We are a young company that supplies welding automation to trailer builders, and our first customer is waiting to start production.
We need a gantry-mounted robotic welding cell that arc-welds tacked trailer frames.

1. We will build 12 cells a year. The first must be welding this year, so nothing may wait for special drives or hard tooling.
2. Frames are up to 12 m long, 2.5 m wide and 3 t. Joints lie on the top and sides. The cell includes the frame's supports, no higher than 850 mm, so that clamps can be set by hand.
3. Frames come in from one long side. No upright, rail or post may stand within 3 m of the frame there.
4. The arm carries 8 kg on an ISO 9409-1-40-4-M6 tool face.
5. The gantry travels its full length in 25 s or less. It works two shifts among spatter and grinding dust.
6. The wire returns to a taught point within 0.5 mm.
7. Welding is at up to 350 A with 1.2 mm wire from 250 kg drums, 510 mm in diameter.
8. The supply is 400 V three-phase, fused at 80 A. Allow 30 kW.
9. Halls have a concrete floor without pits, 7.8 m clear height and a 3.2 t crane. No load on the truck may be longer than 8 m.
10. Emergency stops meet ISO 13849-1 PL d and take in the customer's light curtains and gates. Once stopped, a raised load stays up even if one part of its drive has broken.
11. We repair every axis ourselves from single parts, so no complete robot arm may be bought in.
12. The maker is a steel fabrication and machining shop. Its laser table and its router each take 2,500 by 1,250 mm.

---

## Reaching a 12 m frame from one side

The loading side must stay open, so everything that travels stands on the other side. A six-axis arm hangs from above and reaches both sides of each beam.

| Choice | Alternative | Why it loses |
|---|---|---|
| One column with a cantilever boom | Portal on two tracks | The second track stands on the loading side |
| Arm hung over the frame | 1.8 m arm on a floor carriage | From 0.5 m beside the frame, the far edge is 3.0 m away |
| Track in two beds | One 12 m bed | Longer than the 8 m truck limit |
| Column bolted to boom | One welded piece | About 2.0 + 2.6 = 4.6 t on a 3.2 t crane |
| Geared lift without counterweight | 0.84 t counterweight on the saddle | Adds 8.2 kN × 5.2 m = 43 kN m of overturning |

The arm's wrist centre reaches 160 + 750 + √(880² + 130²) = 1,800 mm from its first axis. It can cover about 1 m past each end of the travel, so the carriage needs 10 m. With a 1,800 mm deck and two 100 mm buffers, that gives 12,000 mm of track. The near bed is 540 mm longer, because the cabinet platform overhangs the deck. The arm's first axis runs from 1,950 to 5,200 mm out from the column's centre, and 1,600 mm up and down.

## Overturning, from boom to floor

Saddle, ram and arm weigh about 1.3 t, which at 5.2 m is 67 kN m. The boom with its rails and rack, about 2.7 t with its centre of mass near 2.2 m, adds 58 kN m. The column's foot carries 125 kN m.

- **Rails:** gauge is 1,110 mm and about 7.6 t travels. The front rail carries 37 + 125/1.11 = 150 kN, or 37 kN on average for each of four roller blocks rated 168 kN. The rear rail is pulled up with 75 kN. All eight blocks sit under the column's walls.
- **Anchors:** each sleeper has an M20 resin anchor on both sides of the rear beam. The rail lies 195 mm from the inner anchor, and the two are 320 mm apart. If two sleepers share the uplift, each outer anchor takes 38 × 195/320 = 23 kN.
- **Flange bolts:** the boom has 20 M24 bolts and the foot 16. The outermost foot bolt takes 125 × 0.56/2.15 = 33 kN, or 92 MPa on 353 mm².

The ram hangs 676 mm beside the boom's centreline and twists it, so the boom is a closed box, 640 × 800 mm with 10 mm walls. The 12.9 kN load, 4.6 m beyond the column's face, bends it by FL³/3EI = 0.7 mm. A 400 mm deep box would bend 3.4 mm. A haunch deepens the root to 1,145 mm.

## Nine driven axes

The linear axes use module 3 racks. Pinions advance 300 mm a turn on X and 250 mm on Y and Z. Ratios of 30, 25 and 40 bring the motors to about 3,000 rpm at 500, 500 and 300 mm/s.

Needs below use estimated link masses and an 8 kg payload centred 100 mm beyond the tool face.

| Axis | Need | Rated drive |
|---|---|---|
| X, along the track | 0.7 m/s² × 7.6 t = 5.3 kN, plus friction | 5.4 kN, 3 kW; 10.8 kN peak while it speeds up |
| Y, along the boom | 2 m/s² × 1.3 t = 2.6 kN | 3.6 kN, 2 kW |
| Z, lift | 0.84 t hanging = 8.2 kN | 11.5 kN, 4 kW |
| J1 | 5 rad/s² × 100 kg m² = 500 N m | 612 N m |
| J2 | 64 kg m × g = 628 N m, arm straight and level | 719 N m |
| J3 | 19 kg m × g = 186 N m | 308 N m |
| J4, J5 | 2.4 kg m × g = 24 N m, wrist bent | 38 and 29 N m |
| J6 | 8 kg, 100 mm off axis = 8 N m | 12 N m |

J1 to J3 have cycloidal reducers, and the wrist has strain wave units. Each brings its own output bearing, so the castings need only machined seats; J5 has a second, ball bearing across the fork. All nine axis motors have spring-applied brakes.

The Z brake acts through gearbox and rack, so it cannot answer for their failure. Two spring-applied clamps therefore grip the ram's rails. Each holds 9.2 kN against 8.2 kN.

## Making long frames on a 2.5 m table

Column walls come in two courses, boom webs in three lengths and the top chord in four. Diaphragms have tabs that are welded from outside through slots, so that no seam has to be laid inside a closed box. Rail seats are butt-welded from lengths. After welding, 3 mm is milled off, which leaves a land as the shoulder for rail or rack.

At 12 a year, sand casting gives the arm hollow, curved links without hard tooling. It asks for 1.5° draft or more, cored rooms and at least 3 mm of stock on the main machined faces.

| Pieces | Material | Process |
|---|---|---|
| Track beams, ram tube, trestles, posts | S235 | Sawn, welded |
| Column, boom, sleepers | S235 | Cut from plate, welded; joint faces milled |
| Carriage deck 40 mm, saddle 30 mm | S235 | Flame-cut, seats milled on the router |
| Arm base, turret | Cast iron | Sand-cast, milled |
| Upper arm, elbow, forearm, wrist housing | Aluminium A356 | Sand-cast, milled |
| Wrist shafts | 42CrMo4 | Turned |
| Tool flange, trunnion | C45 | Turned |
| Arm covers, hub caps | PA12 | Sintered from powder |
| Cabinet walls, cable troughs | DC01 | Laser-cut, folded |

Rails, racks, gearboxes, reducers, servos, inverter, feeder, torch and safety controller are bought.

## Power, cables and hoses

A 50 kVA transformer feeds 200 V loads of 45 + 30 + 18 + 12 + 24 = 129 A, and auxiliaries of up to 2 kW / 200 V = 10 A. That is 139 A of its 144 A, too close for estimated loads: the currents have to be measured, and a larger transformer fitted if they exceed its rating. Arc, motors and auxiliaries are allowed 13 + 15 + 2 = 30 kW. The drum rides on a shelf on the column, so the wire path travels with the gantry.

Three energy chains serve track, boom and ram. Arm leads pass through the 44 mm bore of J1, and a guard tube keeps the wrist leads off J4's fast input shaft. Torch hoses run outside the forearm, so programs must keep J4 and J6 within the turn that the hoses allow.

## Building and repairing it

1. Bolt and dowel the beds together, level, anchor and grout them, then fit rails and racks across the joint.
2. Add carriage, column, boom, then saddle and ram.
3. Build the arm outward from its turret and base, and hang it with four M16 screws and two dowels.
4. Add cabinets, wire feed, fence, trestles, cables and floor ramps.

The forearm comes off with six M6 screws once the torch hoses are off and its leads part at a plug in the elbow. Under its cover, each wrist motor sits on its own slotted plate, which also sets belt tension.

## Check against the brief

| Need | Verdict |
|---|---|
| 12 a year, no special drives or hard tooling | Met in the choice of parts; delivery dates to be confirmed |
| 12 m frame | Met on reach: the frame's ends are 1,360 and 640 mm from the arm's axis, and the farthest corner √(1,360² + 600²) = 1,486 mm, within the 1,800 mm reach. Set 800 mm nearer, its near end would be 2,160 mm away. Torch angles at the corners are to be tested |
| 2.5 m width | Met: the outer edge is 600 mm beyond the arm's axis, within the 1,800 mm reach |
| 3 t frame, supports to 850 mm | Met: 760 mm high; half the weight at mid-span gives 20 MPa in the beam, which yields at 235 MPa |
| 3 m clear on the loading side | Met: 3.49 m to the operator posts' feet. Two conduits and a cable cross the floor there, under rubber ramps 30 mm high |
| 8 kg, ISO tool face | Load met as drawn for the stated payload centre; J2 works at 87 % of rated torque, before the link brakes add their mass. Tool face met in its screws, pin hole, 25 mm recess and 50 mm spigot. The flange's own eight M4 screws lie on the same 50 mm circle, so their heads are sunk below the spigot's foot, and their bores leave 59 % of its rim to centre the tool |
| Full travel in 25 s | Met by calculation: 20.7 s |
| Spatter and dust | Rail scrapers, side guards and cabinet filters fitted; life to be tested |
| Return within 0.5 mm | To be tested |
| 350 A, wire drum | Met on rating: 350 A inverter, 514 mm ring for the drum; the inverter's duty cycle at 350 A is to be tested |
| 400 V, 80 A, 30 kW | 80 A met by the load budget: 139 A at 200 V is 70 A at 400 V. 30 kW isn't shown: the budget has no spare for the transformer's losses. The draw has to be worked out with them, and the axes' power capped while the arc burns if it is higher |
| Hall height 7.8 m | Met: 6.94 m with the ram raised |
| Crane 3.2 t, truck 8 m | Met: the boom is the largest lift, about 2.6 t and 6.96 m |
| No pit | Met; anchors to be pull-tested |
| PL d stops | To be assessed; two channels and a PL e controller are provided. It has guard inputs for the customer's light curtains and gates, but their leads aren't in the model yet and must be added |
| Raised load stays up once stopped | Met on rating for the ram: either clamp holds 9.2 kN against 8.2 kN; to be load-tested, since the mass is an estimate. Missed for the arm's own links: their brakes act through reducers and belts, with nothing behind them. J2 to J6 each need a second spring-applied brake on the driven link; its size has to be worked out, and J2's drive and the ram's clamps must be sized again for its mass, since 12 kg at the elbow, 750 mm out, would use up J2's spare 91 N m |
| Own repair, no bought arm | Met as drawn: each axis has its own motor and its own gearbox or reducer, all held by screws |
| Table limits | Met for cut blanks; missed for milling the long welded frames, which needs a larger or portable machine |

Trade-offs that remain:

- The clamps close only when their air is vented, by a stop or a failed supply. Nothing measures the ram directly, so a gearbox that breaks during a lift lets it drop until then. An encoder that reads the ram itself must trip a stop when it disagrees with the motor's; the fall until the clamps have caught it has to be worked out, and so has the way of its lead, since the others take 184 of the 188 mm in the boom's chain.
- The 28 mm supply cable bends at 160 mm, 5.7 times its diameter, and the 24 mm arm harness and 22 mm welding cable at 150 mm. Chain cables commonly ask for 7.5 times, here 210, 180 and 165 mm, so these must be cables rated for the tighter bends, or the chains must be wider in the bend. All three need flex tests.
- The fence stands 1,200 mm out from the column's centre, so the column's foot flange passes its posts at the 500 mm that ISO 13854 asks for a body; 800 mm out would leave 100 mm. The customer's gates and curtains must keep people out of that gap. The fence is 2.3 m high with 40 mm mesh, for which ISO 13857 asks 400 mm over the top and 200 mm through the mesh; a fence of 1.3 m would need 1,400 mm.
- The arm's hoses hang 510 mm beside its first axis. With that axis 1,650 mm out and the ram low, they would hit the fence, so a buffer stops it at 1,950 mm. Programs must keep the arm's links off the fence.

The model that follows doesn't have the link brakes, the ram's encoder and the leads for light curtains and gates yet. Next:

1. Size the link brakes, fit them, and match J2's drive and the ram's clamps to their mass.
2. Add the ram's encoder and the leads for light curtains and gates, and try the clamps on a falling load.
3. Find a larger or portable machine to mill the long frames.

All three hold up release.

design.py (build123d, millimetres) builds the pieces and their assembly, and ends with product, the parts list, where each made piece names the folder of its shop programs. Part 1 of 7:

FILE: design.py
"""Gantry-mounted robotic welding cell: floor track, travelling column, boom, ram and an inverted six-axis welding arm."""

import math
from bisect import bisect
from functools import cache, wraps
from itertools import accumulate
from types import SimpleNamespace

from build123d import *


X, Y, Z = Vector(1, 0, 0), Vector(0, 1, 0), Vector(0, 0, 1)  # along the boom, along the track, up
STANDING = (Align.CENTER, Align.CENTER, Align.MIN)
SIDES = (-1, 1)
STEEL, SHEET, IRON, CAST_ALU, ALU = "mild steel S235", "steel DC01", "cast iron", "aluminium A356", "aluminium 6061-T6"
GREY, DARK, LIGHT, RED, BLACK, BEIGE = "#868b8b paint", "#3b4142 paint", "#a5acac paint", "#e03a26 paint", "#151617 paint", "#b6b29c paint"


def four(u, v):
    """The corners of a rectangle about the origin."""
    return [(i * u, j * v) for i in SIDES for j in SIDES]


def ring(circle, count, start=0.0):
    """Points on a bolt circle."""
    turns = [math.radians(start + 360 * k / count) for k in range(count)]
    return [(circle / 2 * math.cos(t), circle / 2 * math.sin(t)) for t in turns]


def row(pitch, count, middle=0.0):
    """Evenly spaced places about a middle."""
    return [middle + pitch * (k - (count - 1) / 2) for k in range(count)]


# Screws: coarse pitch, tap drill, clearance hole, cap head, key
PITCH = {3: 0.5, 4: 0.7, 5: 0.8, 6: 1, 8: 1.25, 10: 1.5, 12: 1.75, 14: 2, 16: 2, 20: 2.5, 24: 3}
TAP_DRILL = {3: 2.5, 4: 3.3, 5: 4.2, 6: 5, 8: 6.8, 10: 8.5, 12: 10.2, 14: 12, 16: 14, 20: 17.5, 24: 21}
CLEAR = {3: 3.4, 4: 4.5, 5: 5.5, 6: 6.6, 8: 9, 10: 11, 12: 13.5, 14: 16, 16: 18, 20: 22, 24: 28}
HEAD = {3: 5.5, 4: 7, 5: 8.5, 6: 10, 8: 13, 10: 16, 12: 18, 14: 21, 16: 24, 20: 30}
KEY = {3: 2.5, 4: 3, 5: 4, 6: 5, 8: 6, 10: 8, 12: 10, 14: 12, 16: 14, 20: 17}
WASHER = {24: (25, 44, 4)}  # bore, outside, thickness
CLINCH_HOLE, LUG_L = 5.4, 20
EDGE_BREAK = 0.5  # x 45 degrees, on cut edges that a hand or a chain meets
SKIM = 1  # milled off a plate where something seats on it
WELD_STOCK = 3  # milled off flanges and rail seats once their frame is welded

# Linear guides: rail, hole pitch, screw and its counterbore; block, its gap to the seat, its screws
GUIDE = {
    55: SimpleNamespace(kind="long roller blocks, C 168 kN", w=53, h=44, pitch=120, screw=14, sink=20, block=(234, 100, 80), gap=10, holes=four(47.5, 37.5), thread=12, g_per_mm=14, grams=6700),
    45: SimpleNamespace(kind="ball blocks, C 78 kN", w=45, h=38, pitch=105, screw=12, sink=17, block=(139, 86, 70), gap=9.5, holes=four(30, 30), thread=10, g_per_mm=10.4, grams=2700),
}
RAIL_CLAMP, RAIL_CLAMP_HOLES = (176, 120), four(24.5, 24.5)
RACK_L, SHORT_RACK_L, RACK_W, RACK_PITCH, RACK_LINE = 2000, 500, 29, 10, 26  # module 3 helical, drawn with straight teeth
MODULE = RACK_PITCH / math.pi
RACK_HOLE_PITCH, RACK_HOLE_LINE = 125, 9 - RACK_LINE
RACK_PINS = [(s * (RACK_L / 2 - 35), RACK_HOLE_LINE) for s in SIDES]
PINION_TEETH = {"X": 30, "Y": 25, "Z": 25}
PINION_R = {axis: teeth * MODULE / 2 for axis, teeth in PINION_TEETH.items()}
GEAR_RATIO = {"X": 30, "Y": 25, "Z": 40}
GEAR_MOTOR = {"X": 3000, "Y": 2000, "Z": 4000}  # watts; the hanging ram takes 70 % of Z's rated force
GEAR_PEAK = {"X": 2, "Y": 2, "Z": 1.5}  # times the rated force
GEAR_PILOT, GEAR_FLANGE, GEAR_FLANGE_T, GEAR_L, GEAR_HOLES = 130, 141, 12, 170, ring(165, 4, 45)
BUFFER_D, BUFFER_L = 80, 100
FLAG_L, FLAG_T, FLAG_TALL, FLAG_FLAT = 160, 25, 45, 22  # they pass 3 to 4 from their switches, from at least 80 before a buffer to at least 60 into its stroke

# Servo motors by watts: flange, pilot, bolt circle, screw, shaft, lengths of stator, brake and encoder
MOTOR = {
    4000: SimpleNamespace(side=130, lip=12, pilot=110, circle=145, screw=8, shaft=24, out=65, parts=(165, 38, 35), nm=12.7, brake=16, grams=13500),
    3000: SimpleNamespace(side=120, lip=12, pilot=110, circle=145, screw=8, shaft=22, out=55, parts=(140, 35, 35), nm=9.55, brake=12, grams=9900),
    2000: SimpleNamespace(side=100, lip=10, pilot=95, circle=115, screw=8, shaft=19, out=40, parts=(135, 32, 34), nm=6.37, brake=8, grams=6600),
    1000: SimpleNamespace(side=80, lip=8, pilot=70, circle=90, screw=5, shaft=19, out=35, parts=(95, 30, 25), nm=3.18, brake=3.8, grams=3500),
    200: SimpleNamespace(side=60, lip=7, pilot=50, circle=70, screw=4, shaft=11, out=25, parts=(62, 30, 22), nm=0.64, brake=1.27, grams=1300),
    150: SimpleNamespace(side=40, lip=5, pilot=30, circle=46, screw=3, shaft=8, out=18, parts=(68, 22, 18), nm=0.48, brake=0.5, grams=780),
    100: SimpleNamespace(side=40, lip=5, pilot=30, circle=46, screw=3, shaft=8, out=18, parts=(56, 22, 18), nm=0.32, brake=0.35, grams=650),
}

TRACK_START, BED_L, BEDS = -2400, 6000, 2
TRACK_L = BEDS * BED_L
TRACK_MID = TRACK_START + TRACK_L / 2
SLEEPER_X, SLEEPER_W, SLEEPER_T, SLEEPER_PITCH, GROUT_T = (-730, 1150), 200, 20, 600, 20
BED_Z = GROUT_T + SLEEPER_T
ANCHORS, LEVELLERS = [(x, 0) for x in (-680, 360, 680)], [(s * 680, s * 60) for s in SIDES]  # the boom lifts the rear beam, so that has an anchor on each side
BEAM_X, BEAM_W, BEAM_H, BEAM_WALL = 520, 200, 100, 10
BED_FLANGE_W, BED_FLANGE_T, BED_BOLTS, BED_DOWEL = 390, 20, four(150, 27), [(150, 0)]
X_STRIP_W, X_STRIP_T, X_STRIPS = 150, 25, [BED_L // 3] * 3  # all rail seats are butt-welded from lengths that the router takes
X_RAIL, X_RAIL_L, X_RAILS, X_RACK, X_RACKS = 555, 3840, 3, 452, 5  # whole lengths of rail and rack bridge the beds' joint
X_SEAT = BED_Z + BEAM_H + X_STRIP_T
COVER_PITCH = 4 * SLEEPER_PITCH
COVER_L, COVER_W, COVER_H, COVER_FOOT, COVER_T = COVER_PITCH - 10, 520, 80, 55, 4
COVER_HOLES = four(COVER_W / 2 + 32, 1.5 * SLEEPER_PITCH)
TROUGH_X, TROUGH_W, TROUGH_H, TROUGH_T, GLIDE_UP = 980, 270, {"X": 100, "Y": 60}, 2, 45
TROUGH_PITCH = 3 * SLEEPER_PITCH
TROUGH_Y, TROUGH_FEET = row(TROUGH_PITCH, 6, TRACK_MID - TROUGH_PITCH), row(SLEEPER_PITCH, 3)
END_STOP_W, END_STOP_H, END_STOP_T, END_STOP_Z, STOP_T = 480, 275, 40, BED_Z - 10, 20

# Carriage
DECK_W, DECK_L, DECK_T = 1240, 1800, 40
DECK_Z = X_SEAT + GUIDE[55].block[2] - SKIM
DECK_TOP = DECK_Z + DECK_T
X_BLOCKS = [(s * X_RAIL, y) for s in SIDES for y in row(340, 4)]  # all under the column's walls, so that they share its moment
X_BLOCK_SCREWS = [(x + across, y + along) for x, y in X_BLOCKS for along, across in GUIDE[55].holes]
X_DRIVE = (X_RACK - PINION_R["X"], 770)
X_BUFFERS = [(s * 190, DECK_Z + DECK_T / 2 - END_STOP_Z) for s in SIDES]
X_SWITCHES, X_OILER = [(-462, s * 860) for s in SIDES], (270, 770)
BEARER_W, BEARER_H, BEARER_X, BEARER_Y, BEARER_HOLES = 100, 80, (-350, 230, 460), (-1420, -650), four(20, 360)
BUMPER_H, BUMPER_T = 130, 20
BUMPER_OUT = BUMPER_T - BEARER_Y[0] - DECK_L // 2  # the near bed is longer by this, so that nothing sweeps over its end stop
BEAM_L = BED_L - BED_FLANGE_T
PLATFORM_X, PLATFORM_Y, PLATFORM_T = (-620, 680), (-1420, -640), 8
PLATFORM_TOP = DECK_TOP + BEARER_H + PLATFORM_T

# Column; its walls are two courses high to suit the laser table
COLUMN_X, COLUMN_Y, COLUMN_WALL, LOWER_H, UPPER_H = 1200, 1100, 12, 920, 2470
FLANGE_X, FLANGE_Y, FLANGE_T = 1340, 1240, 30 - WELD_STOCK
WELD_LAND = 12
WALL_Y = COLUMN_Y / 2 - WELD_LAND
COLUMN_Z = DECK_TOP + FLANGE_T
COURSE_Z = COLUMN_Z + LOWER_H
COLUMN_TOP = COURSE_Z + UPPER_H
BOLT_LINE = 582
FOOT_BOLTS, COLUMN_DOWELS = [(x, s * BOLT_LINE) for x in row(160, 8) for s in SIDES], [(0, s * BOLT_LINE) for s in SIDES]
DIAPHRAGM_Z, DIAPHRAGM_T = row(660, 3, 2275), 8
TAB_L, TAB_OUT, TAB_SLOT, COLUMN_TABS = 145, 5, (155, 14, 3), row(325, 3)  # diaphragms and bulkheads are welded from outside through slots in the walls
PORT_Z, PORT_X, PORT = (1480, 2450), 40, (220, 170, 25)
LUG_Z, LUG_R, LUG_OUT = 3480, 45, 25
GUSSET_Y, GUSSET = row(290, 3, 20), (65, 110)
FRONT_TUBE_Z, FRONT_TUBE, FRONT_TUBE_L = 940, (60, 120), 1140
SHELF_Z, SHELF_X, SHELF_W, SHELF_L, SHELF_T, SHELF_ARM = 1070, -300, 620, 1090, 8, (60, 140)
DRUM_Y, DRUM_D, DRUM_H, HOOD_H = 1320, 510, 780, 340

# Boom; webs and chords are butt-welded from lengths that the laser table takes
BOOM_ROOT, BOOM_TIP, BOOM_W, BOOM_WALL = 600, -6280, 640, 10
KNEE_Z = COLUMN_TOP + 2 * FLANGE_T
BOOM_UNDER, BOOM_TOP = 4100, 4900
HAUNCH_X = (-660, -3110)
HAUNCH_SLOPE = math.atan2(BOOM_UNDER - KNEE_Z, HAUNCH_X[0] - HAUNCH_X[1])
HAUNCH_L = math.hypot(BOOM_UNDER - KNEE_Z, HAUNCH_X[0] - HAUNCH_X[1])
WEB_SEAMS = (-1750, -4070)
CHORD_W = BOOM_W - 2 * BOOM_WALL
TOP_CHORD_L, UNDER_CHORD_L = (BOOM_ROOT - BOOM_TIP) / 4, (HAUNCH_X[1] - BOOM_TIP) / 2
BULKHEAD_X, BULKHEAD_TABS, TIE_Z = [-580 - 775 * k for k in range(8)], row(300, 2, 4520), 4020
TIE_X, TIE_H = BULKHEAD_X[1], 235
WEB_HOLES = [(x, 4425) for x in row(100, 3, -3280)]
RIB_X, RIB_H, RIB_W, RIB_TOP, RIB_T = row(226, 6), 1040, 240, 200, 15
KNEE_BOLTS = [(x + s * 45, side * 470) for x in row(226, 5) for s in SIDES for side in SIDES]
BOOM_FACE = -BOOM_W / 2
Y_STRIP_W, Y_STRIP_T, Y_RACK_STRIP_W = 70, 19, 50
Y_SEAT = BOOM_FACE - Y_STRIP_T
Y_START, Y_RAIL_L, Y_RAIL_Z, Y_RACK_Z = -670, 5300, (4155, 4825), 4490
Y_RACKS = (RACK_L, RACK_L, SHORT_RACK_L)  # they reach at least 450 past the pinion at either buffer
Y_RAIL_STRIPS, Y_RACK_STRIPS = (1750, 1800, 1750), [sum(Y_RACKS) // 2] * 2
Y_RANGE = (-750, 2500)  # by the column it ends where the arm's hoses still clear the fence
BOOM_LUG_X = -5950
LAMP_L, LAMP_HOLES = 1500, [(x, 0) for x in row(1540, 2)]
LAMP_Y, STRIP_LAMP_Y, LAMP_LEAD = -20, -265, 680
ROOT_LAMPS, HAND_HOLE, HAND_HOLE_SIZE = [(-880, LAMP_Y), (-1040, STRIP_LAMP_Y)], (430, -110), (240, 200, 40)

# Saddle and ram
RAM_X, RAM_W, RAM_D, RAM_WALL, RAM_Z, RAM_L = -4450, 400, 300, 8, 2960, 3100
SADDLE_X, SADDLE_Z, SADDLE_T = (-600, 850), (4080, 5080, 5220), 30  # its head carries the Z drive over the boom
SADDLE_BACK = Y_SEAT - GUIDE[45].block[2] + SKIM
SADDLE_FRONT = SADDLE_BACK - SADDLE_T
Y_BLOCKS = [(x, z) for x in (-500, 750) for z in Y_RAIL_Z]
Z_RAIL, Z_RAIL_L, Z_RAIL_MID, Z_RACK, Z_RACK_MID = 135, 2420, 4390, 35, 5000
Z_BLOCKS = [(s * Z_RAIL, z) for s in SIDES for z in (4260, 4730)]
Z_CLAMPS = [(s * Z_RAIL, 4495) for s in SIDES]
Y_DRIVE, Z_DRIVE = (480, Y_RACK_Z - PINION_R["Y"]), (Z_RACK - PINION_R["Z"], 5110)
Y_SWITCHES, Z_SWITCHES, Y_OILER, Z_OILER = [(-560, 4290), (810, 4290)], [(-61, 4130), (-61, 4960)], (640, 4450), (-190, 5050)
Y_BUFFER_Z = 4640
Z_SEAT = SADDLE_FRONT + SKIM - GUIDE[45].block[2]
RAIL_PLATE_W, RAIL_PLATE_T, RAIL_PLATES = 320, 19, (1640, 1400)
RAM_Y = Z_SEAT - RAIL_PLATE_T - RAM_D / 2
RAM_FRONT = RAM_Y - RAM_D / 2
RAM_FOOT_W, RAM_FOOT_Y, RAM_FOOT_T = 490, (-900, BOOM_FACE - 30), 40
RAM_CAP_T, STOP_BLOCK, STOP_BLOCK_H = 20, 60, 160  # the block squeezes its buffer fully before the gauge arm reaches the Y motor
RAM_HOLES = [(25, z) for z in row(32, 4, 3895)]
Z_RANGE = (SADDLE_Z[2] + BUFFER_L - RAM_Z - RAM_L, SADDLE_Z[0] - BUFFER_L - STOP_BLOCK_H - RAM_Z)
GUARD_W, GUARD_L, GUARD_T, GUARD_Y, GUARD_Z = 190, 2400, 2, -545, 4300
GUARD_HOLES = [(-55, z) for z in row(460, 6)]
CLEANER_AT, CLEANER_TILT, CLEANER_PLATE = (75, 3215), 40, (230, 250)
CLEANER_HOLES, CLEANER_SHELF, CLEANER_ON, CLEANER = [(-95, 105), (-65, 105), (-95, -105), (95, -105)], (160, 60, 6, 450), 320, (130, 200, 120)
GAUGE_ARM_Z, GAUGE_ARM_L, GAUGE_ARM, GAUGE_ARM_Y = 3410, 660, 50, -760
RAM_UNITS = {"spray": (-795, 3470, 166), "valves": (-750, 3235, 200), "gas": (-720, 3050, 70), "terminals": (-555, 3030, 76)}  # on its left side: y, z, height

# Cabinet stack
CABINET_X, CABINET_FRONT, CABINET_W, CABINET_D, CABINET_T = 345, -1250, 553, 550, 2
CABINET_H, TOP_CABINET_H, CABINET_LIP, CABINET_LID_T = 690, 510, 30, 3
STACK = (CABINET_H, CABINET_H, CABINET_H, TOP_CABINET_H)
STACK_TOP, CONTROLLER = PLATFORM_TOP + sum(STACK), 2
CABINET_BOLTS, FILTER_IN, FILTER_CUT = four(215, 200), 115, 177
DOOR_W, DOOR_GAP, DOOR_SILL, GASKET_T, DOOR_OUT = CABINET_W - 10, 8, 15, 3, 2  # the door squeezes its gasket by a third
HINGE_UP, HINGE_AT, SWITCH_AT, KNOB_AT = row(480, 2, -20), (-CABINET_W / 2 - 3.5, 7), (175, 155), (-225, 170)
OPTION_COVER, OPTION_COVERS = (84, 112), {1: [(-100, 62), (-243, 62)], 2: [(94, -174)]}  # on the left walls: up, back
BLANK_PLUG, BLANK_PLUGS = 16, [(s * 286, -210) for s in SIDES]
GLANDS = (("10", "22"), ("18", "22"), ("8+12+10", "24"), ("14+14", "14", "8", "8+8+8"))  # the cables through each cabinet's grommets
RUNNER, RUNNER_L, RUNNER_X = (40, 20), 450, row(360, 2)
STAY_W, STAY_T, STAY_UP, STAY_OUT, STAY_HOLES = 200, 4, 40, 250, row(140, 2)
SIDE_BOX, SIDE_BOX_UP = (540, 260, 200), 185
COOLER_AT, COOLER = (-400, -1030), (290, 500, 560)
COOLER_HOLES = four(COOLER[0] / 2 + 15, 180)
JUNCTION_AT, JUNCTION, AIR_UNIT = (-470, 1400), (190, 300, 120), (100, 300, 80)

# Fence, trestles and work
FENCE_X, FENCE_H, FENCE_PITCH, POST, FENCE_TUBE, POST_FOOT_T = -1200, 2320, 2260, 60, 25, 15  # 500 from post to column flange
POST_Y = row(FENCE_PITCH, 7, 3730)
PANEL_L, PANEL_Z, PANEL_BOLT_Z = FENCE_PITCH - POST, (50, 2310), (260, 1180, 2100)  # the bolts lie evenly about the panel's middle
MESH_Z = (20, PANEL_Z[1])  # it hangs below the lower rail, and leaves room for the cables on the floor
TRESTLE_Y, TRESTLE_X, TRESTLE_SPAN = (-2600, -250, 1750, 4480, 6850), -3900, 2060
TRESTLE_TUBE, TRESTLE_LEG, TRESTLE_LEG_L, TABLE_BEAM, TABLE_BEAM_L, CLAMP_HOLE = 120, 90, 440, 200, 3100, 28
TRESTLE_H = TRESTLE_TUBE + TRESTLE_LEG_L + TABLE_BEAM
FLOOR_RAIL, FLOOR_RAIL_L, FLOOR_RAIL_FEET = 60, 5500, 3000
SILL_L, FLOOR_RAIL_Y = TRESTLE_SPAN + 140, row(FLOOR_RAIL_L + 4, 2, 2200)
SHOE, SHOE_T, SHOE_L, SHOE_HOLE_OUT, SHOE_HOLES = 60, 6, 600, 35, row(500, 2)
RAMP_L, RAMP_W, RAMP_H, CROSSING_X = 900, 240, 30, -5250  # ramps cover what crosses the loading side, as far as the frame's edge
OPERATOR_H = 1300
OPERATOR_X, OPERATOR_Y = -9400, (-1000, 4800)  # posts for stop, reset and start on the loading side, outside the site's light curtain
FOOT_HOLES, MESH_PITCH, STATION = [(0, -80), (0, 80)], 80, (72, 80, 56)
WORK_X, WORK_W, WORK_Y, WORK_H = -4550, 1500, (-3400, 8600), 230

# Fittings and energy chains
HELPER_Z, CAMERA_AT, DOME_AT = 2720, 1760, (-COLUMN_X / 2 - 50, -365)
BOOM_TROUGH_HOLES = [(-700, -112), (700, 112)]
CHAIN_R, CHAIN_BAND, CHAIN_BANDS, CHAIN_UP = {"X": 160, "Y": 150, "Z": 290}, 36, row(224, 2), 24
CHAIN_FILL = [d + 2.5 for d in (24, 10, 22, 12, 20, 6, 14, 8, 14, 8, 8, 8)]  # its cables and hoses, side by side
CHAIN_TRACKS = [edge - (room + sum(CHAIN_FILL)) / 2 for room, edge in zip(CHAIN_FILL, accumulate(CHAIN_FILL))]
CHAIN_ARM, CHAIN_OUT, CHAIN_TIP = 100, 580, 140
Y_CHAIN_Y, Z_CHAIN_Y, Z_CHAIN_X = SADDLE_BACK + CHAIN_OUT, SADDLE_FRONT - CHAIN_OUT, row(2 * CHAIN_R["Z"], 2, RAM_X + 370)
CHAIN_ARM_L, RAM_ARM_L = CHAIN_OUT + CHAIN_TIP, RAM_FRONT - Z_CHAIN_Y + CHAIN_TIP
TRACK_ARM_L = TROUGH_X - BEARER_X[-1] - BEARER_W / 2 + CHAIN_TIP
CHAIN_RUN = {"X": 1050, "Y": 620, "Z": 660}  # from the moving end to the bend
X_CHAIN_FIXED, Y_CHAIN_FIXED = TROUGH_Y[3] + TROUGH_FEET[-1], 400  # along the track; from the middle of a boom trough

# Units in the cabinets: what they are, width, height, depth, grams, cabinet, places on its panel
PANEL_Y, PANEL_GAP, PANEL_T = 510, 25, 6
PANEL_EARTH, DOOR_EARTH, COLUMN_EARTH = (-235, -215), (-215, -190), (-150, 1700)
HEAVY_UNITS, HEAVY_H, FOOT_OUT = ("Transformer", "Welding inverter"), 380, 28  # they slide in on runners, and stand on them
ON_RUNNERS = (0, (HEAVY_H - CABINET_H) / 2 + CABINET_LID_T + RUNNER[1])
UNIT = {
    "Transformer": ("three-phase autotransformer 400 V to 200 V, 50 kVA, insulation class H, with thermal cut-out and three fused auxiliary outlets", (420, HEAVY_H, 260), 125000, 0, [ON_RUNNERS]),
    "Contactor": ("safety contactor 3 x 160 A with mirror contact, coil 24 V", (120, 160, 130), 3300, 0, [(-160, 200), (-25, 200)]),
    "Breaker bank": ("five three-pole circuit breakers of 63, 40, 25, 20 and 16 A on a 160 A busbar", (170, 160, 90), 2400, 0, [(140, 200)]),
    "Welding inverter": ("welding inverter 200 V, 350 A", (440, HEAVY_H, 400), 48000, 1, [ON_RUNNERS]),
    "Arm amplifier": ("six-axis servo amplifier 200 V, 6 kW", (200, 380, 260), 14000, 2, [(-125, 0)]),
    "Processor unit": ("robot processor unit 24 V, with drive bus", (90, 380, 220), 4500, 2, [(35, 0)]),
    "Safety controller": ("two-channel safety controller 24 V, PL e, with cross-fault test pulses, monitored reset, feedback loop and guard inputs", (110, 110, 120), 500, 2, [(165, 135)]),
    "Axis amplifier": ("servo amplifier 200 V, up to 4 kW, with drive bus and brake chopper", (90, 220, 200), 2900, 3, [(x, 0) for x in row(110, 3, -80)]),
    "Braking resistor": ("enclosed braking resistor 20 ohm, 3 kW for 6 s, with thermal cut-out", (40, 300, 80), 1500, 3, [(105, 0)]),
    "Power supply": ("power supply 200 V to 24 V, 20 A, with four fused outlets", (70, 130, 130), 1100, 3, [(180, 20)]),
}
RELAY_BOARD, RELAY_BOARD_AT, BATTERY_BOARD, BATTERY_BOARD_AT, BOARD_T = (130, 90), (165, -130), (100, 60), (185, -150), 1.6
BATTERY_PLUG, CELL_X = (0, 23), 31
RELAY_TERMINALS = {"24 V": (-58, 22), "channel A": (-58, 0), "channel B": (-58, -22), "arm brakes": (58, 22), "gantry brakes": (58, 0), "feedback": (58, -22)}

# Arm: it is described standing, x forward and y to its left
ARM_Y = -640
SHOULDER, UPPER_L, ELBOW_UP, FORE_L, WRIST_L = (160, 450), 750, 130, 880, 172
POSE = {"J1": 13, "J2": -99, "J3": 2, "J4": -38, "J5": 30, "J6": -100}
LIMITS = {"J1": (-170, 170), "J2": (-108, 142), "J3": (-190, 70), "J4": (-190, 190), "J5": (-130, 130), "J6": (-400, 400)}  # of the arm itself; programs keep J4 and J6 to the turn that the torch's hoses allow
SPEED = {"J1": 195, "J2": 197, "J3": 205, "J4": 385, "J5": 375, "J6": 620}  # unloaded, at 3900 to 5200 rpm; rated torque is there up to 3000 rpm
PEAK = {"J1": 2, "J2": 2.8, "J3": 2.8, "J4": 2.8, "J5": 2.4, "J6": 2.8}  # times the rated torque
INPUT_D = {"J1": 36, "J2": 30, "J3": 30, "J4": 32, "J5": 16, "J6": 20}
DRAFT, STOCK = 1.5, 3


def _reducer(sold_as, ratio, watts, grams, hub, pilot, hub_bolts, body, flange, case_bolts, length):
    return SimpleNamespace(**locals(), hub_holes=ring(*hub_bolts[1:]), case_holes=ring(*case_bolts[1:]))


# Reducers, sealed to their housings and motors with liquid gasket: hub, its pilot (d, height) and screws (size, circle, count, start); case, its flange (d, from, to) and screws
REDUCER = {
    "J1": _reducer("hollow cycloidal reducer RV-100C", 120, 2000, 19500, 170, (90, 5), (12, 142, 9, 0), 199, (250, 22, 46), (10, 233, 14, 0), 72),
    "J2": _reducer("cycloidal reducer RV-100N", 141, 2000, 11700, 122, (60, 5), (12, 96, 10, 0), 156, (192, 20, 44), (8, 175, 16, 0), 72),
    "J3": _reducer("cycloidal reducer RV-42N", 121, 1000, 6300, 96, (46, 5), (10, 74, 8, 0), 124, (159, 18, 40), (8, 142, 12, 15), 64),
    "J4": _reducer("hollow strain wave gear unit size 25", 80, 200, 1900, 74, (48, 3), (5, 62, 8, 22.5), 86, (110, 8, 22), (4, 100, 12, 15), 40),
    "J5": _reducer("flat strain wave gear unit size 20", 80, 150, 620, 40, (18, 3), (4, 28, 8, 22.5), 62, (80, 19, 25), (4, 71, 8, 22.5), 25),
    "J6": _reducer("strain wave gear unit size 17", 50, 100, 800, 58, (30, 2), (4, 50, 8, 22.5), 68, (88, 6, 12), (4, 79, 8, 22.5), 30),
}
BASE_FOOT, BASE_FOOT_T, BASE_H, BASE_D, BASE_WALL = 380, 25, 170, (330, 266), 12
BASE_BOLTS, BASE_DOWELS = four(160, 160), [(165, 110), (-165, -110)]
PORT_PLATE, PORT_PLATE_HOLES, PORT_PLATE_T = (156, 110), four(70, 47), 4
HUB_FLOOR, HUB_WASHER_T, HARNESS_WINDOW = 20, 3, 30
TURRET_D, TURRET_Z, CHEEK_R, CHEEK_W, J1_INPUT, J1_BORE = 280, (174, 280), 118, 140, 78, 44
J1_MOTOR_Z = 300  # the motor's shaft ends above the pinion's teeth
J1_SEAL, GEAR_ROOM_Z, GREASE_WAYS = (50, 65, 8), 262, [(x, s * 65) for x in (-14, 2) for s in SIDES]
J2_MOTOR_Y, J3_MOTOR_Y, UPPER_Y = -5, 5, 95
GREASE_PORTS = {"J2": [(s * 60, 0) for s in SIDES], "J3": [(0, s * 49) for s in SIDES]}  # inlet and drain beside each motor
UPPER_ROWS = [(-100, -100, 100, 6, 88, 4, 40), (5, -100, 100, 6, 88, 4, 40), (90, -80, 100, 6, 88, 4, 40), (230, -42, 102, 6, 84, 4, 40), (400, -24, 104, 6, 80, 4, 40),
              (560, -36, 92, 6, 76, 4, 40), (680, -68, 84, 6, 71, 4, 40), (745, -82, 82, 6, 70, 4, 40), (832, -82, 82, 6, 70, 4, 40)]
UPPER_ENDS, UPPER_WALL = dict(start=(100, "z"), end=(82, "z")), 11
UPPER_HUBS = {"J2": (0, 124, 90), "J3": (UPPER_L, 100, 72)}  # place, mouth, height
RIMS_AS_CAST = UPPER_HUBS["J2"][2] + STOCK  # both alike, so that the casting lies flat on them while its hub faces are cut
ELBOW_DRUM, ELBOW_HUMP, ELBOW_W, ELBOW_RIM, ELBOW_FRONT = (0, 0, 95), (-15, 170, 75), 164, 14, 240
ELBOW_ROWS = [(-185, -200, -80, -66, 66, 5, 0), (-150, -204, -72, -72, 72, 5, 0), (-80, -210, -50, -79, 79, 6, 0), (40, -212, -18, -79, 79, 6, 0), (250, -212, -18, -79, 79, 6, 0)]
ELBOW_CHEEK, ELBOW_PLUGS = ELBOW_W / 2 + 6, [(-55, 145), (30, 160), (-20, 205)]
ELBOW_NECK_W, ELBOW_FLANGE_T, FEED_RIB = 136, 20, (40, 32, 10)  # the room in its neck, the flange at its end, and a rib: length, width, height
COUPLING_Z, COUPLING, COUPLING_HOLES = 74, (36, 22, 40), [(s * 24, 0) for s in SIDES]
ELBOW_COVER_H, ELBOW_COVER_HOLES = 85, [(0, -88), (88, 0), (-88, 0), (53, 170), (-83, 170)]
CARRIER_T, CARRIER_HOLES, CARRIER_DOWELS = 12, [(s * 66, z) for s in SIDES for z in (-72, -38, 38)], [(-66, 10), (66, -15)]
HATCH, HATCH_T, HATCH_HOLES = (94, 122), 2, four(24, 54)
J4_BELT, SPACER_L, SPACER_HOLES = 55, 28, four(41, 22)
J4_BORE, J4_SHAFT_OUT, J4_COVER, GUARD_TUBE_HOLES = 22, 32, 8, ring(46, 4, 45)
FEEDER_PAD, FEEDER_PAD_HOLES, FEEDER_AT, FEEDER_TURN, FEEDER_HOLES, FEEDER_SHELF_T = (170, 130), four(35, 25), (170, -262), 22, four(35, 32), 6
FORE_ROOT = 256
FORE_ROWS = [(246, -69, 69, -69, 69, 2, 0), (310, -69, 69, -69, 69, 2, 0), (390, -62, 62, -62, 62, 2, 0), (480, -52, 52, -52, 52, 2, 0), (570, -48, 48, -47, 47, 2.2, 0),
             (640, -49, 49, -47, 47, 3, 0), (720, -49, 49, -47, 47, 3.5, 0)]
FORE_WALL, FORK_W, FORK_GAP, FORK_THROAT, FORK_ENDS = 7, 100, 70, 800, ((680, 0, 52), (FORE_L, 0, 51))
BAY_WALL, BAY_CORNER = 9, 12  # round the wrist's motors
WRIST_BELT = {"J5": 189, "J6": 123}
MOTOR_PLATE_T, MOTOR_PLATE_HOLES = 3, [(0, -36), (0, 36)]
WRIST_COVER_H, WRIST_COVER_HOLES = 23, [(645, 0), (815, -37), (815, 37)]
WRIST_R, WRIST_SIDE, WRIST_NOSE, WRIST_NOSE_D, SLEEVE_SEAT, SLEEVE_HOLES = 43, 25, 146, 92, 118, ring(38, 4, 45)
TRUNNION_HOLES, CAP_HOLES = ring(46, 4, 45), ring(68, 4, 45)
MITRE_TEETH, MITRE_MODULE, MITRE_SCREW, MITRE_BACK = 20, 1.25, 18.5, 22
PULLEY = {"Wrist": (3, 24, 8, 6), "J4 motor": (5, 30, 11, 9), "J4 input": (5, 30, 32, 9)}  # pitch, teeth, bore, belt width
TOOL_FLANGE_T, TOOL_HOLES, TOOL_PIN = 14, ring(40, 4, 45), [(20, 0)]  # ISO 9409-1-40-4-M6
TOOL_SPIGOT, TOOL_GRIP = (49.98, 6), 3.5  # the flange's own screws lie on the spigot's circle, so their heads are sunk below its foot

# End stops: a lug on the turret meets a pad on the base, and two screw heads on the upper arm meet pads on turret and elbow
PAD_D, PAD_H, PAD_SUNK = 30, {"J1": 30, "J2": 30, "J3": 12}, 2
STOP_R, DOG_TURN, DOG_Z, DOG_BOSS = {"J1": 160, "J2": 113, "J3": 113}, {"J2": 12, "J3": 160}, 8, 20
LUG_W = 2 * STOP_R["J1"] * math.sin(math.radians(LIMITS["J1"][1])) - PAD_D


def polar(r, angle):
    return (r * math.cos(math.radians(angle)), r * math.sin(math.radians(angle)))


def stop_pads(joint):
    """Where the pads stand, as (x, z) about the joint, for the dog to meet them at the ends of the range."""
    r = STOP_R[joint]
    apart = 2 * math.degrees(math.asin((PAD_D + HEAD[12]) / 4 / r))
    return [polar(r, DOG_TURN[joint] + (limit + s * apart) * (1 if joint == "J2" else -1))[::-1] for s, limit in zip(SIDES, LIMITS[joint])]


DOGS = [tuple(Vector(x, 0) + Vector(polar(STOP_R[joint], DOG_TURN[joint])))[:2] for joint, (x, _, _) in UPPER_HUBS.items()]

# Torch
TORCH_OFFSET, BRACKET_T, MOUNT_L, MOUNT_HOLES, TORCH_BODY_L = 85, 12, 95, ring(58, 4, 45), 140
TORCH_TAIL, UNION_L = MOUNT_L + BRACKET_T + 16, 20
NECK_D, NECK_PLUG, NECK_RUNS, NECK_R, NECK_BEND = 20, 30, (65, 36), 60, 25
GAS_BORE, WATER_BORE, WATER_WAYS = 8, 3, [(0, s * 7) for s in SIDES]
KEY_BEHIND = Plane.XY.rotated((0, 0, 180))
HOLDER_Z, TIP_OUT = (6, 27.5), 64


# ---------------------------------------------------------------- features that the pieces share

PIECES, WORK, _cuts = {}, {}, []  # each piece's entry in product; its stock and machined features, for its programs


def piece(name, entry):
    """Lists a make_ function's piece under its name; {} in the name takes the function's arguments."""
    def listed(make):
        @cache
        @wraps(make)
        def built(*sizes):
            _cuts.clear()
            part = make(*sizes)
            part.label = name.format(*sizes)
            WORK[part.label] = list(_cuts)
            PIECES[part.label] = entry(part.label, *sizes)
            threads = [{"male": c.kind == "thread", "d": c.d, "pitch": c.pitch, "from": c.on.origin, "to": c.on.origin - c.on.z_dir * c.depth} for c in _cuts if c.kind in ("tap", "thread")]
            if threads:
                PIECES[part.label]["threads"] = threads
            return part
        return built
    return listed


def made(name, material, finish, **more):
    return piece(name, lambda label, *sizes: {"folder": label.lower().replace(" ", "_"), "material": material, "finish": finish, **more})


def bought(name, sold_as, finish=None, grams=None, **more):
    def entry(label, *sizes):
        given = {"bought": sold_as(*sizes) if callable(sold_as) else sold_as.format(*sizes), "finish": finish, "grams": grams(*sizes) if callable(grams) else grams, **more}
        return {word: value for word, value in given.items() if value is not None}
    return piece(name, entry)


def note(kind, **sizes):
    _cuts.append(SimpleNamespace(kind=kind, **sizes))


def face(origin=(0, 0, 0), normal=Z, across=None):
    """A work plane that looks along normal."""
    normal = Vector(normal)
    return Plane(origin, across if across is not None else Y if abs(normal.X) > 0.9 else X, normal)


def level(z, way=1):
    return face((0, 0, z), Z * way)


def spots(on, points):
    return [Plane(on.from_local_coords(p), on.x_dir, on.z_dir) for p in points]


def block(x, y, z, mode=Mode.ADD):
    """A box between three pairs of limits."""
    with Locations((sum(x) / 2, sum(y) / 2, sum(z) / 2)):
        Box(abs(x[1] - x[0]), abs(y[1] - y[0]), abs(z[1] - z[0]), mode=mode)


def span(width, middle=0.0):
    return (middle - width / 2, middle + width / 2)


def disc(d, z0, z1, points=((0, 0),), on=Plane.XY, mode=Mode.ADD):
    """Cylinders from z0 to z1 over a plane."""
    with Locations(*spots(on.offset(min(z0, z1)), points)):
        Cylinder(d / 2, abs(z1 - z0), align=STANDING, mode=mode)


def hollow(d, z0, z1, points=((0, 0),), on=Plane.XY):
    disc(d, z0, z1, points, on, Mode.SUBTRACT)


def pad(w, h, r, z0, z1, middle=(0, 0), on=Plane.XY, mode=Mode.ADD):
    """A rounded rectangle from z0 to z1 over a plane."""
    with BuildSketch(on.offset(z0)) as outline, Locations(middle):
        RectangleRounded(w, h, r)
    extrude(outline.sketch, z1 - z0, dir=on.z_dir, mode=mode)


def spun(profile, on=Plane.XY, mode=Mode.ADD):
    """A profile of (diameter, height) revolved about a plane's normal."""
    with BuildSketch(Plane(on.origin, on.x_dir, -on.y_dir)) as half:
        polygon([(d / 2, z) for d, z in profile])
    revolve(half.sketch, Axis(on.origin, on.z_dir), mode=mode)


def polygon(points, mode=Mode.ADD):
    clockwise = sum(a[0] * b[1] - a[1] * b[0] for a, b in zip(points, [*points[1:], points[0]])) < 0
    Polygon(*(points[::-1] if clockwise else points), align=None, mode=mode)


def circles(d, points):
    with Locations(*points):
        Circle(d / 2, mode=Mode.SUBTRACT)


def windows(w, h, r, points):
    with Locations(*points):
        RectangleRounded(w, h, r, mode=Mode.SUBTRACT)


def _pointed(d, depth, places):
    """Blind holes that end in the drill's point."""
    with BuildPart(mode=Mode.PRIVATE) as bit:
        spun([(0, 0), (d, 0), (d, -depth), (0, -depth - 0.3 * d)])
    with Locations(*places):
        add(bit.part, mode=Mode.SUBTRACT)


def _countersink(spot, d):
    if d:
        spun([(0, 0), (d, 0), (0, -d / 2)], spot, Mode.SUBTRACT)


def drill(on, points, d, depth, blind=False, countersink=0):
    if blind:
        _pointed(d, depth, spots(on, points))
    else:
        hollow(d, 1, -depth, points, on)
    for spot in spots(on, points):
        _countersink(spot, countersink)
        note("drill", on=spot, d=d, depth=depth, blind=blind, countersink=countersink)


def tap(on, points, d, depth, blind=False, pitch=None, countersink=0):
    core = d - pitch if pitch else TAP_DRILL[d]
    pitch = pitch or PITCH[d]
    drilled = depth + math.ceil(3 * pitch)
    if blind:
        _pointed(core, drilled, spots(on, points))
    hollow(d, 1, -depth, points, on)
    for spot in spots(on, points):
        _countersink(spot, countersink)
        note("tap", on=spot, d=d, depth=depth, blind=blind, pitch=pitch, core=core, drilled=drilled, countersink=countersink)


def ream(on, points, d, depth, blind=False, countersink=0):
    core = d - (0.2 if d <= 13 else 0.5)
    if blind:
        _pointed(core, depth + 1, spots(on, points))
    hollow(d, 1, -depth, points, on)
    for spot in spots(on, points):
        _countersink(spot, countersink)
        note("ream", on=spot, d=d, depth=depth, blind=blind, core=core, drilled=depth + 1, countersink=countersink)


def stud(on, d, length, pitch=None):
    """An outside thread that runs down from a plane."""
    disc(d, 0, -length, on=on)
    note("thread", on=on, d=d, depth=length, pitch=pitch or PITCH[d])


def seat(on, d, height, points=((0, 0),), rough=0, lead_in=0.0):
    """Round milled seats: the floor lies on the plane, the wall rises by height; rough is the hole that is there before."""
    hollow(d, 0, height, points, on)
    for spot in spots(on, points):
        if lead_in:
            spun([(0, height - lead_in), (d, height - lead_in), (d + 2 * lead_in, height), (0, height)], spot, Mode.SUBTRACT)
        note("seat", on=spot, d=d, height=height, rough=rough, lead_in=lead_in)


def lane(on, w, h, height, points=((0, 0),)):
    """Flat milled seats with the cutter's radius in their corners."""
    for spot in spots(on, points):
        pad(w, h, 10, 0, height, on=spot, mode=Mode.SUBTRACT)
        note("lane", on=spot, w=w, h=h, height=height)


def dowel_holes(on, points, d, through, depth):
    """A reamed hole that locates, and a slot toward it that clocks."""
    ream(on, points[:1], d, through)
    first, second = map(on.from_local_coords, points)
    spot = Plane(second, first - second, on.z_dir)
    with BuildSketch(spot.offset(1)) as slot:
        SlotCenterToCenter(d / 2, d + 0.04)
    extrude(slot.sketch, depth + 1, dir=-on.z_dir, mode=Mode.SUBTRACT)
    note("slot", on=spot, d=d + 0.04, length=d / 2, depth=depth + (0.3 if depth == through else 0))


def skin(solid, start, toward):
    """A work plane on the solid's surface, where a ray from start first meets it."""
    spot, normal = min(solid.find_intersection_points(Axis(start, toward)), key=lambda met: (met[0] - Vector(start)).length)
    return Plane(spot, z_dir=normal)


def zero_mark(on):
    """A drilled spot; those on the two sides of a joint line up at its zero"""
    drill(on, [(0, 0)], 4, 1, blind=True)


def cut_outs(on, w, h, points, t):
    """Windows through folded sheet."""
    with BuildSketch(on) as outline, Locations(*points):
        RectangleRounded(w, h, 2)
    extrude(outline.sketch, t, dir=-on.z_dir, mode=Mode.SUBTRACT)
    note("cut-out", on=on, outline=outline.sketch)


def plate(outline, t):
    """A flat blank, from z = 0 up."""
    extrude(outline.sketch, t, dir=Z)
    note("plate", outline=outline.sketch, t=t)


def end_faces(built, axis=Axis.Z):
    """The first and the last face along an axis."""
    faces = built.faces().sort_by(axis)
    return [faces[0], faces[-1]]


def faces_on(built, *planes):
    """The flat faces that lie in these planes and look their way."""
    return [flat for flat in built.faces().filter_by(GeomType.PLANE) for on in planes
            if flat.normal_at().dot(on.z_dir) > 0.9999 and abs(on.to_local_coords(flat.center()).Z) < 0.01]


def break_edges(faces, holes=True):
    """Chamfers the cut edges round flat faces."""
    faces = faces if holes else [flat.without_holes() for flat in faces]
    chamfer([edge for flat in faces for edge in flat.edges()], EDGE_BREAK)
    for flat in faces:
        note("break", flat=flat, size=EDGE_BREAK)


def break_rim(on, d):
    """Chamfers the rim of a round end face."""
    spun([(d - 2 * EDGE_BREAK, 0), (d + 2 * EDGE_BREAK, -2 * EDGE_BREAK), (d + 2 * EDGE_BREAK, 0)], on, Mode.SUBTRACT)
    note("break", flat=Face(Wire.make_circle(d / 2, on)), size=EDGE_BREAK)


def break_mouths(mouths):
    """Chamfers the mouths of recesses, sketched on the surface that they are sunk in."""
    for mouth in mouths.sketch.faces():
        extrude(mouth.translate(mouth.normal_at() * -EDGE_BREAK), STOCK, taper=-45, mode=Mode.SUBTRACT)
        note("break", flat=mouth, size=EDGE_BREAK, mouth=True)


def box_tube(w, h, wall, length):
    """A sawn hollow section along z, about its middle."""
    pad(w, h, 1.5 * wall, *span(length))
    pad(w - 2 * wall, h - 2 * wall, wall / 2, *span(length), mode=Mode.SUBTRACT)
    note("section", section={"type": "box", "w": w, "h": h, "wall": wall, "r": 1.5 * wall}, length=length)


def flat_bar(w, h, length):
    """A sawn bar along z, about its middle."""
    Box(w, h, length)
    note("section", section={"type": "rect", "w": w, "h": h}, length=length)


def middles(lengths):
    """Where pieces lie that follow each other, about the middle of them all."""
    return [end - (length + sum(lengths)) / 2 for length, end in zip(lengths, accumulate(lengths))]


def seat_bar(w, t, lengths, number, land):
    """One length of a flat bar along z whose +y face is milled after welding; a land is left standing, as the shoulder that rail or rack is set against.
    Gives the face, about the middle of all the lengths, and a filter for the holes that fall on this one."""
    length, middle = lengths[number - 1], middles(lengths)[number - 1]
    block(span(w), (-t / 2, t / 2 + WELD_STOCK), span(length))
    note("section", section={"type": "rect", "w": w, "h": t + WELD_STOCK}, length=length, centre=(0, WELD_STOCK / 2, 0))
    for shoulder, edge in zip(land, span(w + 8)):
        if abs(shoulder) < w / 2:
            lane(face(((shoulder + edge) / 2, t / 2, 0), Y), abs(edge - shoulder), length + 24, WELD_STOCK)
    return face((0, t / 2, -middle), Y), lambda holes: [(x, -z) for x, z in holes if abs(z - middle) < length / 2]


def folded(corners, t, length):
    """Sheet folded along y; corners (x, z) lie on the middle of its thickness, and the inside radius is t."""
    with BuildSketch(Plane.XZ) as section:
        with BuildLine():
            FilletPolyline(*corners, radius=1.5 * t)
        trace(line_width=t)
    extrude(section.sketch, length / 2, both=True)
    note("folded", corners=corners, t=t, length=length)


def cross_section(x, y0, y1, z0, z1, n, mid, slope, side):
    """The outline across X at x: y0 to y1 wide at height mid, z0 to z1 high. n: 2 an ellipse, 3 full, 6 nearly square; (above, below) if they differ. Both halves lean in from mid by slope, the draft."""
    y, half, edges = (y0 + y1) / 2, (y1 - y0) / 2, []
    for high, power in zip((z1 - mid, z0 - mid), n if isinstance(n, tuple) else (n, n)):
        if abs(high) < 1e-6:
            edges.append(Edge.make_line((x, y1, mid), (x, y0, mid)))
            continue
        lean = min(slope * abs(high), 0.6 * half)
        turns = [k * math.pi / 400 for k in range(401)]
        rise = [abs(math.sin(t)) ** (2 / power) if 0 < k < 400 else 0 for k, t in enumerate(turns)]
        fine = [Vector(x, y + (half - lean * r) * math.copysign(abs(math.cos(t)) ** (2 / power), math.cos(t)), mid + high * r) for t, r in zip(turns, rise)]
        run = [0, *accumulate((b - a).length for a, b in zip(fine, fine[1:]))]
        spots = [(bisect(run, s := run[-1] * k / 12) - 1, s) for k in range(1, 12)]
        points = [fine[0], *(fine[i] + (fine[i + 1] - fine[i]) * ((s - run[i]) / (run[i + 1] - run[i])) for i, s in spots), fine[-1]]
        ways = [Vector(0, -lean, way * high).normalized() * (run[-1] / 12) for way in (1, -1)]
        edges.append(Edge.make_spline(points, ways, parameters=list(range(13)), scale=False))
    return Wire([edges[side < 0], Edge.make_line((x, y0, mid), (x, y1, mid))] if side else edges)


def rounded(s, depth, how):
    """Rows that close the end s over depth: a "dome", a barrel about "y" or "z" (which narrows at its tip, for draft), or "flat" with an edge of that radius."""
    x, y0, y1, z0, z1, n, mid = s
    y, out = (y0 + y1) / 2, []
    for f in (0.12, 0.2, 0.3, 0.4, 0.5, 0.6, 0.7, 0.8, 0.87, 0.93, 0.97, 0.99, 1):
        fy, fz = {"dome": (f, f), "y": (1, f), "z": (f, 1 - (1 - f) ** 4 * 1.3), "flat": (1, 1)}[how]
        edge = abs(depth) * (1 - f) * (how == "flat")
        out.append((x + depth * (1 - math.sqrt(1 - f * f)), y + (y0 - y) * fy + edge, y + (y1 - y) * fy - edge, mid + (z0 - mid) * fz + edge, mid + (z1 - mid) * fz - edge, n, mid))
    return out


def even(rows):
    """Rows at even steps, on curves that pass through the given ones and never overshoot them: a loft through uneven sections bulges."""
    flat = [(*r[:5], *(r[5] if isinstance(r[5], tuple) else (r[5], r[5])), r[6]) for r in rows]
    steps = [math.hypot(b[0] - a[0], max(abs(v - u) for u, v in zip(a[1:5], b[1:5]))) for a, b in zip(flat, flat[1:])]
    rates = [[(v - u) / h for u, v in zip(a, b)] for a, b, h in zip(flat, flat[1:], steps)]
    slopes = [rates[0], *([2 * p * q / (p + q) if p * q > 0 else 0 for p, q in zip(a, b)] for a, b in zip(rates, rates[1:])), rates[-1]]
    out, count = [], min(max(round(sum(steps) / 15), 20), 40)
    for i in range(count):
        s, k = i * sum(steps) / (count - 1), 0
        while k < len(steps) - 1 and s > steps[k]:
            s, k = s - steps[k], k + 1
        t, h = s / steps[k], steps[k]
        r = [(1 + 2 * t) * (1 - t) ** 2 * a + t * (1 - t) ** 2 * h * p + t * t * (3 - 2 * t) * b + t * t * (t - 1) * h * q for a, b, p, q in zip(flat[k], flat[k + 1], slopes[k], slopes[k + 1])]
        out.append((*r[:5], (r[5], r[6]), r[7]))
    return out


def laid(rows, wall, start, end, past):
    rows = [(*r[:5], r[5] if len(r) > 5 else 2.5, r[6] if len(r) > 6 else (r[3] + r[4]) / 2) for r in rows]
    if wall:
        slope = lambda k, i: (rows[min(k + 1, len(rows) - 1)][i] - rows[max(k - 1, 0)][i]) / (rows[min(k + 1, len(rows) - 1)][0] - rows[max(k - 1, 0)][0])
        rows = [(r[0], *(r[i] + wall * math.hypot(1, slope(k, i)) * (1 if i % 2 else -1) for i in range(1, 5)), *r[5:]) for k, r in enumerate(rows)]
    for way, how in ((1, start), (-1, end)):
        first, rest = (rows[0], rows[1:]) if way > 0 else (rows[-1], rows[-2::-1])
        first = (first[0] + way * (wall if how else -past * bool(wall)), *first[1:])
        rows = ((rounded(first, way * max(how[0] - wall, 1), how[1]) if how else [first]) + rest)[::way]
    return even(rows)


def body(rows, wall=0.0, start=None, end=None, side=0, past=1.0, draft=1.5, at=Plane.XY):
    """A smooth solid along X through rows (x, y0, y1, z0, z1, n, mid); n and mid may be left off; mid = z0 (a flat bottom) is for solid bodies with square or dome ends only.
    start, end: (depth, "dome", "y", "z" or "flat") closes that end inside the first or last x, round or with an edge radius, and the next row lies further in than depth; None cuts it square and leaves it open.
    With wall: the room inside, which runs past an open end. side: 1 or -1 gives only what lies above or below mid; a room then reaches 1 past it, so that a half shell is the one less the other. at: where X, Y and Z lie."""
    rows = [(*r[:6], r[6] - side * bool(wall)) for r in laid(rows, wall, start, end, past)]
    near = [(rows[max(k - 1, 0)], rows[min(k + 1, len(rows) - 1)]) for k in range(len(rows))]
    steep = [min(math.hypot(1, max(abs(b[1] - a[1]), abs(b[2] - a[2])) / (b[0] - a[0])), 4) for a, b in near]
    return Solid.make_loft([at * cross_section(*r, math.tan(math.radians(draft)) * s, side) for r, s in zip(rows, steep)])


def two_circles(a, b, less=0.0, mode=Mode.ADD):
    """The outline round two circles (x, y, radius), smaller by less."""
    p, q, r, s = Vector(a[:2]), Vector(b[:2]), a[2] - less, b[2] - less
    along = (q - p).normalized()
    lean = math.degrees(math.acos((r - s) / (q - p).length))
    left, right = along.rotate(Axis.Z, lean), along.rotate(Axis.Z, -lean)
    edges = [Edge.make_three_point_arc(p + left * r, p - along * r, p + right * r), Edge.make_line(p + right * r, q + right * s),
             Edge.make_three_point_arc(q + right * s, q + along * s, q + left * s), Edge.make_line(q + left * s, p + left * r)]
    add(Face(Wire(edges)), mode=mode)


def drafted(outline, low, high, edge=(0, 0)):
    """A sketch in (x, z) drawn both ways from the parting y = 0, with draft and rounded rims."""
    with BuildPart(mode=Mode.PRIVATE) as lump:
        for reach, r in zip((low, high), edge):
            shape = Plane.XZ * outline.sketch.face()
            half = Solid.extrude(shape, Y * reach)
            half = half.draft([f for f in half.faces() if abs(f.normal_at().Y) < 0.5], face(normal=Y * reach), DRAFT)
            add(half.fillet(r, half.edges().group_by(Axis.Y)[-(reach > 0)]) if r else half)
    return lump.part


def drafted_block(x, y, z, r=0):
    with BuildSketch() as outline, Locations((sum(x) / 2, sum(z) / 2)):
        RectangleRounded(x[1] - x[0], z[1] - z[0], r) if r else Rectangle(x[1] - x[0], z[1] - z[0])
    return drafted(outline, *y)


def drafted_round(a, b, y, edge=(0, 0), less=0.0):
    with BuildSketch() as outline:
        two_circles(a, b, less)
    return drafted(outline, *y, edge)


def side(y, way, x=0.0, z=0.0):
    """A work plane square to y that looks to that side."""
    return face((x, y, z), Y * way)


# ---------------------------------------------------------------- standard parts and drive units

def _shank(d, length):
    tip = min(0.12 * d, 0.6)
    spun([(0, 0), (d, 0), (d, tip - length), (d - 2 * tip, -length), (0, -length)])


def _hexagon(flats, z0, z1, mode=Mode.ADD):
    with BuildSketch(level(z0)) as outline:
        RegularPolygon(flats / 2, 6, major_radius=False)
    extrude(outline.sketch, z1 - z0, mode=mode)


@bought("Cap screw M{}x{}, thread lock", "ISO4762 M{}x{}")
def make_cap_screw(d, length):
    with BuildPart() as screw:
        _shank(d, length)
        disc(HEAD[d], 0, d)
        _hexagon(KEY[d], 0.45 * d, d, Mode.SUBTRACT)
    return screw.part


@bought("Hexagon bolt M{}x{}, thread lock", "ISO4017 M{}x{}")
def make_hexagon_bolt(d, length):
    with BuildPart() as bolt:
        _shank(d, length)
        _hexagon(*{8: (13, 0, 5.3), 16: (24, 0, 10), 24: (36, 0, 15)}[d])
    return bolt.part


@bought("Button screw M{}x{}, thread lock", "ISO7380 M{}x{}")
def make_button_screw(d, length):
    with BuildPart() as screw:
        _shank(d, length)
        head = {4: 7.6, 8: 14}[d]
        spun([(0, 0), (head, 0), (head, 0.08 * d), (0.9 * head, 0.22 * d), (0.8 * d, 0.55 * d), (0, 0.55 * d)])
        _hexagon(0.625 * d, 0.2 * d, 0.55 * d, Mode.SUBTRACT)
    return screw.part


@bought("Set screw M{}x{}, thread lock", "ISO4026 M{}x{}")
def make_set_screw(d, length):
    with BuildPart() as screw:
        _shank(d, length)
        _hexagon(d / 2, -d / 2, 0, Mode.SUBTRACT)
    return screw.part

@bought("Nut M{}", "ISO4032 M{}")
def make_nut(d):
    with BuildPart() as nut:
        _hexagon(*{4: (7, 0, 3.2), 6: (10, 0, 5.2), 8: (13, 0, 6.8), 16: (24, 0, 14.8)}[d])
        hollow(d, 0, d)
    return nut.part


@bought("Washer M{}, 300 HV", "ISO7089 M{}")
def make_washer(d):  # it keeps a preloaded bolt's head from sinking into its flange
    bore, outside, t = WASHER[d]
    with BuildPart() as washer:
        disc(outside, 0, t)
        hollow(bore, 0, t)
    return washer.part


@bought("Earth lug M{}", "crimp ring lug M{} for an earth wire, with captive toothed lock washer", "tin", 3)
def make_earth_lug(d):
    with BuildPart() as lug:
        disc(2 * d + 1, 0, 1)
        block(span(5), (0, LUG_L), (0, 1))
        disc(6, 10, LUG_L, on=face((0, 0, 3.5), Y))
        hollow(d + 0.4, 0, 1)
    return lug.part


@bought("Clinch nut M4", "CLINCH M4")
def make_clinch_nut():
    with BuildPart() as nut:
        spun([(4, -0.9), (CLINCH_HOLE, -0.9), (CLINCH_HOLE, 0), (7.9, 0), (7.9, 2), (4, 2)])
    return nut.part


@bought("Floor anchor M{}x{}", "resin floor anchor M{} with nut and washer, to clamp {}", "zinc steel", material=STEEL)
def make_floor_anchor(d, grip):
    with BuildPart() as anchor:
        disc(d, -grip, 1.5 * d)  # the length in the concrete is left off
        disc(1.85 * d, 0, 3)
        _hexagon(1.5 * d, 3, 3 + 0.9 * d)
    return anchor.part


def guide_name(axis, size, *length):
    return f"{axis} axis profile rail linear guide, size {size}, {GUIDE[size].kind}, with scrapers and hole caps"


def _rail_section(g, play, length, mode):
    w, h = g.w / 2 + play, g.h + play
    half = [(w, 0), (w, 0.3 * g.h), (w - 5, 0.42 * g.h), (w - 5, 0.6 * g.h), (w, 0.72 * g.h), (w, h - 3), (w - 3, h)]
    with BuildSketch(Plane.YZ) as section:
        polygon(half + [(-y, z) for y, z in reversed(half)])
    extrude(section.sketch, length / 2, both=True, mode=mode)


def rail_holes(size, length):
    pitch = GUIDE[size].pitch
    return row(pitch, (length - 50) // pitch + 1)


@bought("{} rail", guide_name, "steel", lambda axis, size, length: GUIDE[size].g_per_mm * length)
def make_rail(axis, size, length):
    g, holes = GUIDE[size], [(x, 0) for x in rail_holes(size, length)]
    with BuildPart() as rail:
        _rail_section(g, 0, length, Mode.ADD)
        hollow(g.screw + 2, 0, g.h, holes)
        hollow(HEAD[g.screw] + 2, g.h - g.sink, g.h, holes)  # the caps that close them are left off
    return rail.part


@bought("{} guide block", guide_name, "steel", lambda axis, size: GUIDE[size].grams)
def make_guide_block(axis, size):
    g = GUIDE[size]
    length, width, height = g.block
    with BuildPart() as runner:
        block(span(length - 44), span(width), (g.gap, height))
        block(span(length), span(width - 3), (g.gap, height - 3))  # returns, wipers and spatter scrapers
        _rail_section(g, 0.03, length, Mode.SUBTRACT)
        tap(level(height), g.holes, g.thread, 18)
    return runner.part


@bought("Rail clamp", "spring-applied, air-released clamping element for a size 45 rail, holds 9.2 kN, with quick exhaust", "nickel", 5200)
def make_rail_clamp():  # either one holds the ram by its rail, whatever becomes of motor, gearbox or rack
    g, (length, width) = GUIDE[45], RAIL_CLAMP
    with BuildPart() as clamp:
        block(span(length / 2), span(width), (g.gap, g.block[2]))
        block(span(length), span(width - 6), (g.gap, g.block[2] - 4))  # spring packs and pistons
        _rail_section(g, 0.3, length, Mode.SUBTRACT)
        tap(level(g.block[2]), RAIL_CLAMP_HOLES, g.thread, 18)
    return clamp.part


def rack_name(axis):
    return f"{axis} axis rack set: module 3 rack, pinion z{PINION_TEETH[axis]} on planetary gearbox {GEAR_RATIO[axis]}:1"


def rack_holes(length):
    return [(x, RACK_HOLE_LINE) for x in row(RACK_HOLE_PITCH, length // RACK_HOLE_PITCH)]


def _rack(length):
    """The pitch line lies on x, and the teeth point to +y."""
    flank, half = math.tan(math.radians(20)), RACK_PITCH / 4 - 0.1
    tooth = [(-half - 1.25 * MODULE * flank, -1.25 * MODULE), (-half + 0.9 * MODULE * flank, 0.9 * MODULE)]
    tooth += [(-x, y) for x, y in reversed(tooth)]
    teeth = [(middle + x, y) for middle in row(RACK_PITCH, length // RACK_PITCH) for x, y in tooth]
    with BuildSketch() as outline:
        polygon([(-length / 2, -RACK_LINE), (-length / 2, -1.25 * MODULE), *teeth, (length / 2, -1.25 * MODULE), (length / 2, -RACK_LINE)])
        circles(CLEAR[8], rack_holes(length))
    extrude(outline.sketch, RACK_W)
    hollow(14, RACK_W - 9, RACK_W, rack_holes(length))


@bought("{} rack", rack_name, "blackened steel", 11200)
def make_rack(axis):
    with BuildPart() as rack:
        _rack(RACK_L)
        if axis == "Z":  # the ram hangs from it, so it is pinned; the holes are reamed through both once it is set
            hollow(8, 0, RACK_W, RACK_PINS)
    return rack.part


@bought("{} short rack", rack_name, "blackened steel", 2800)
def make_short_rack(axis):
    with BuildPart() as rack:
        _rack(SHORT_RACK_L)
    return rack.part


def pinion_reach(axis):
    """From the gearbox's flange to the middle of the rack."""
    return (DECK_TOP - X_SEAT if axis == "X" else Y_SEAT - SADDLE_FRONT) - SKIM - RACK_W / 2
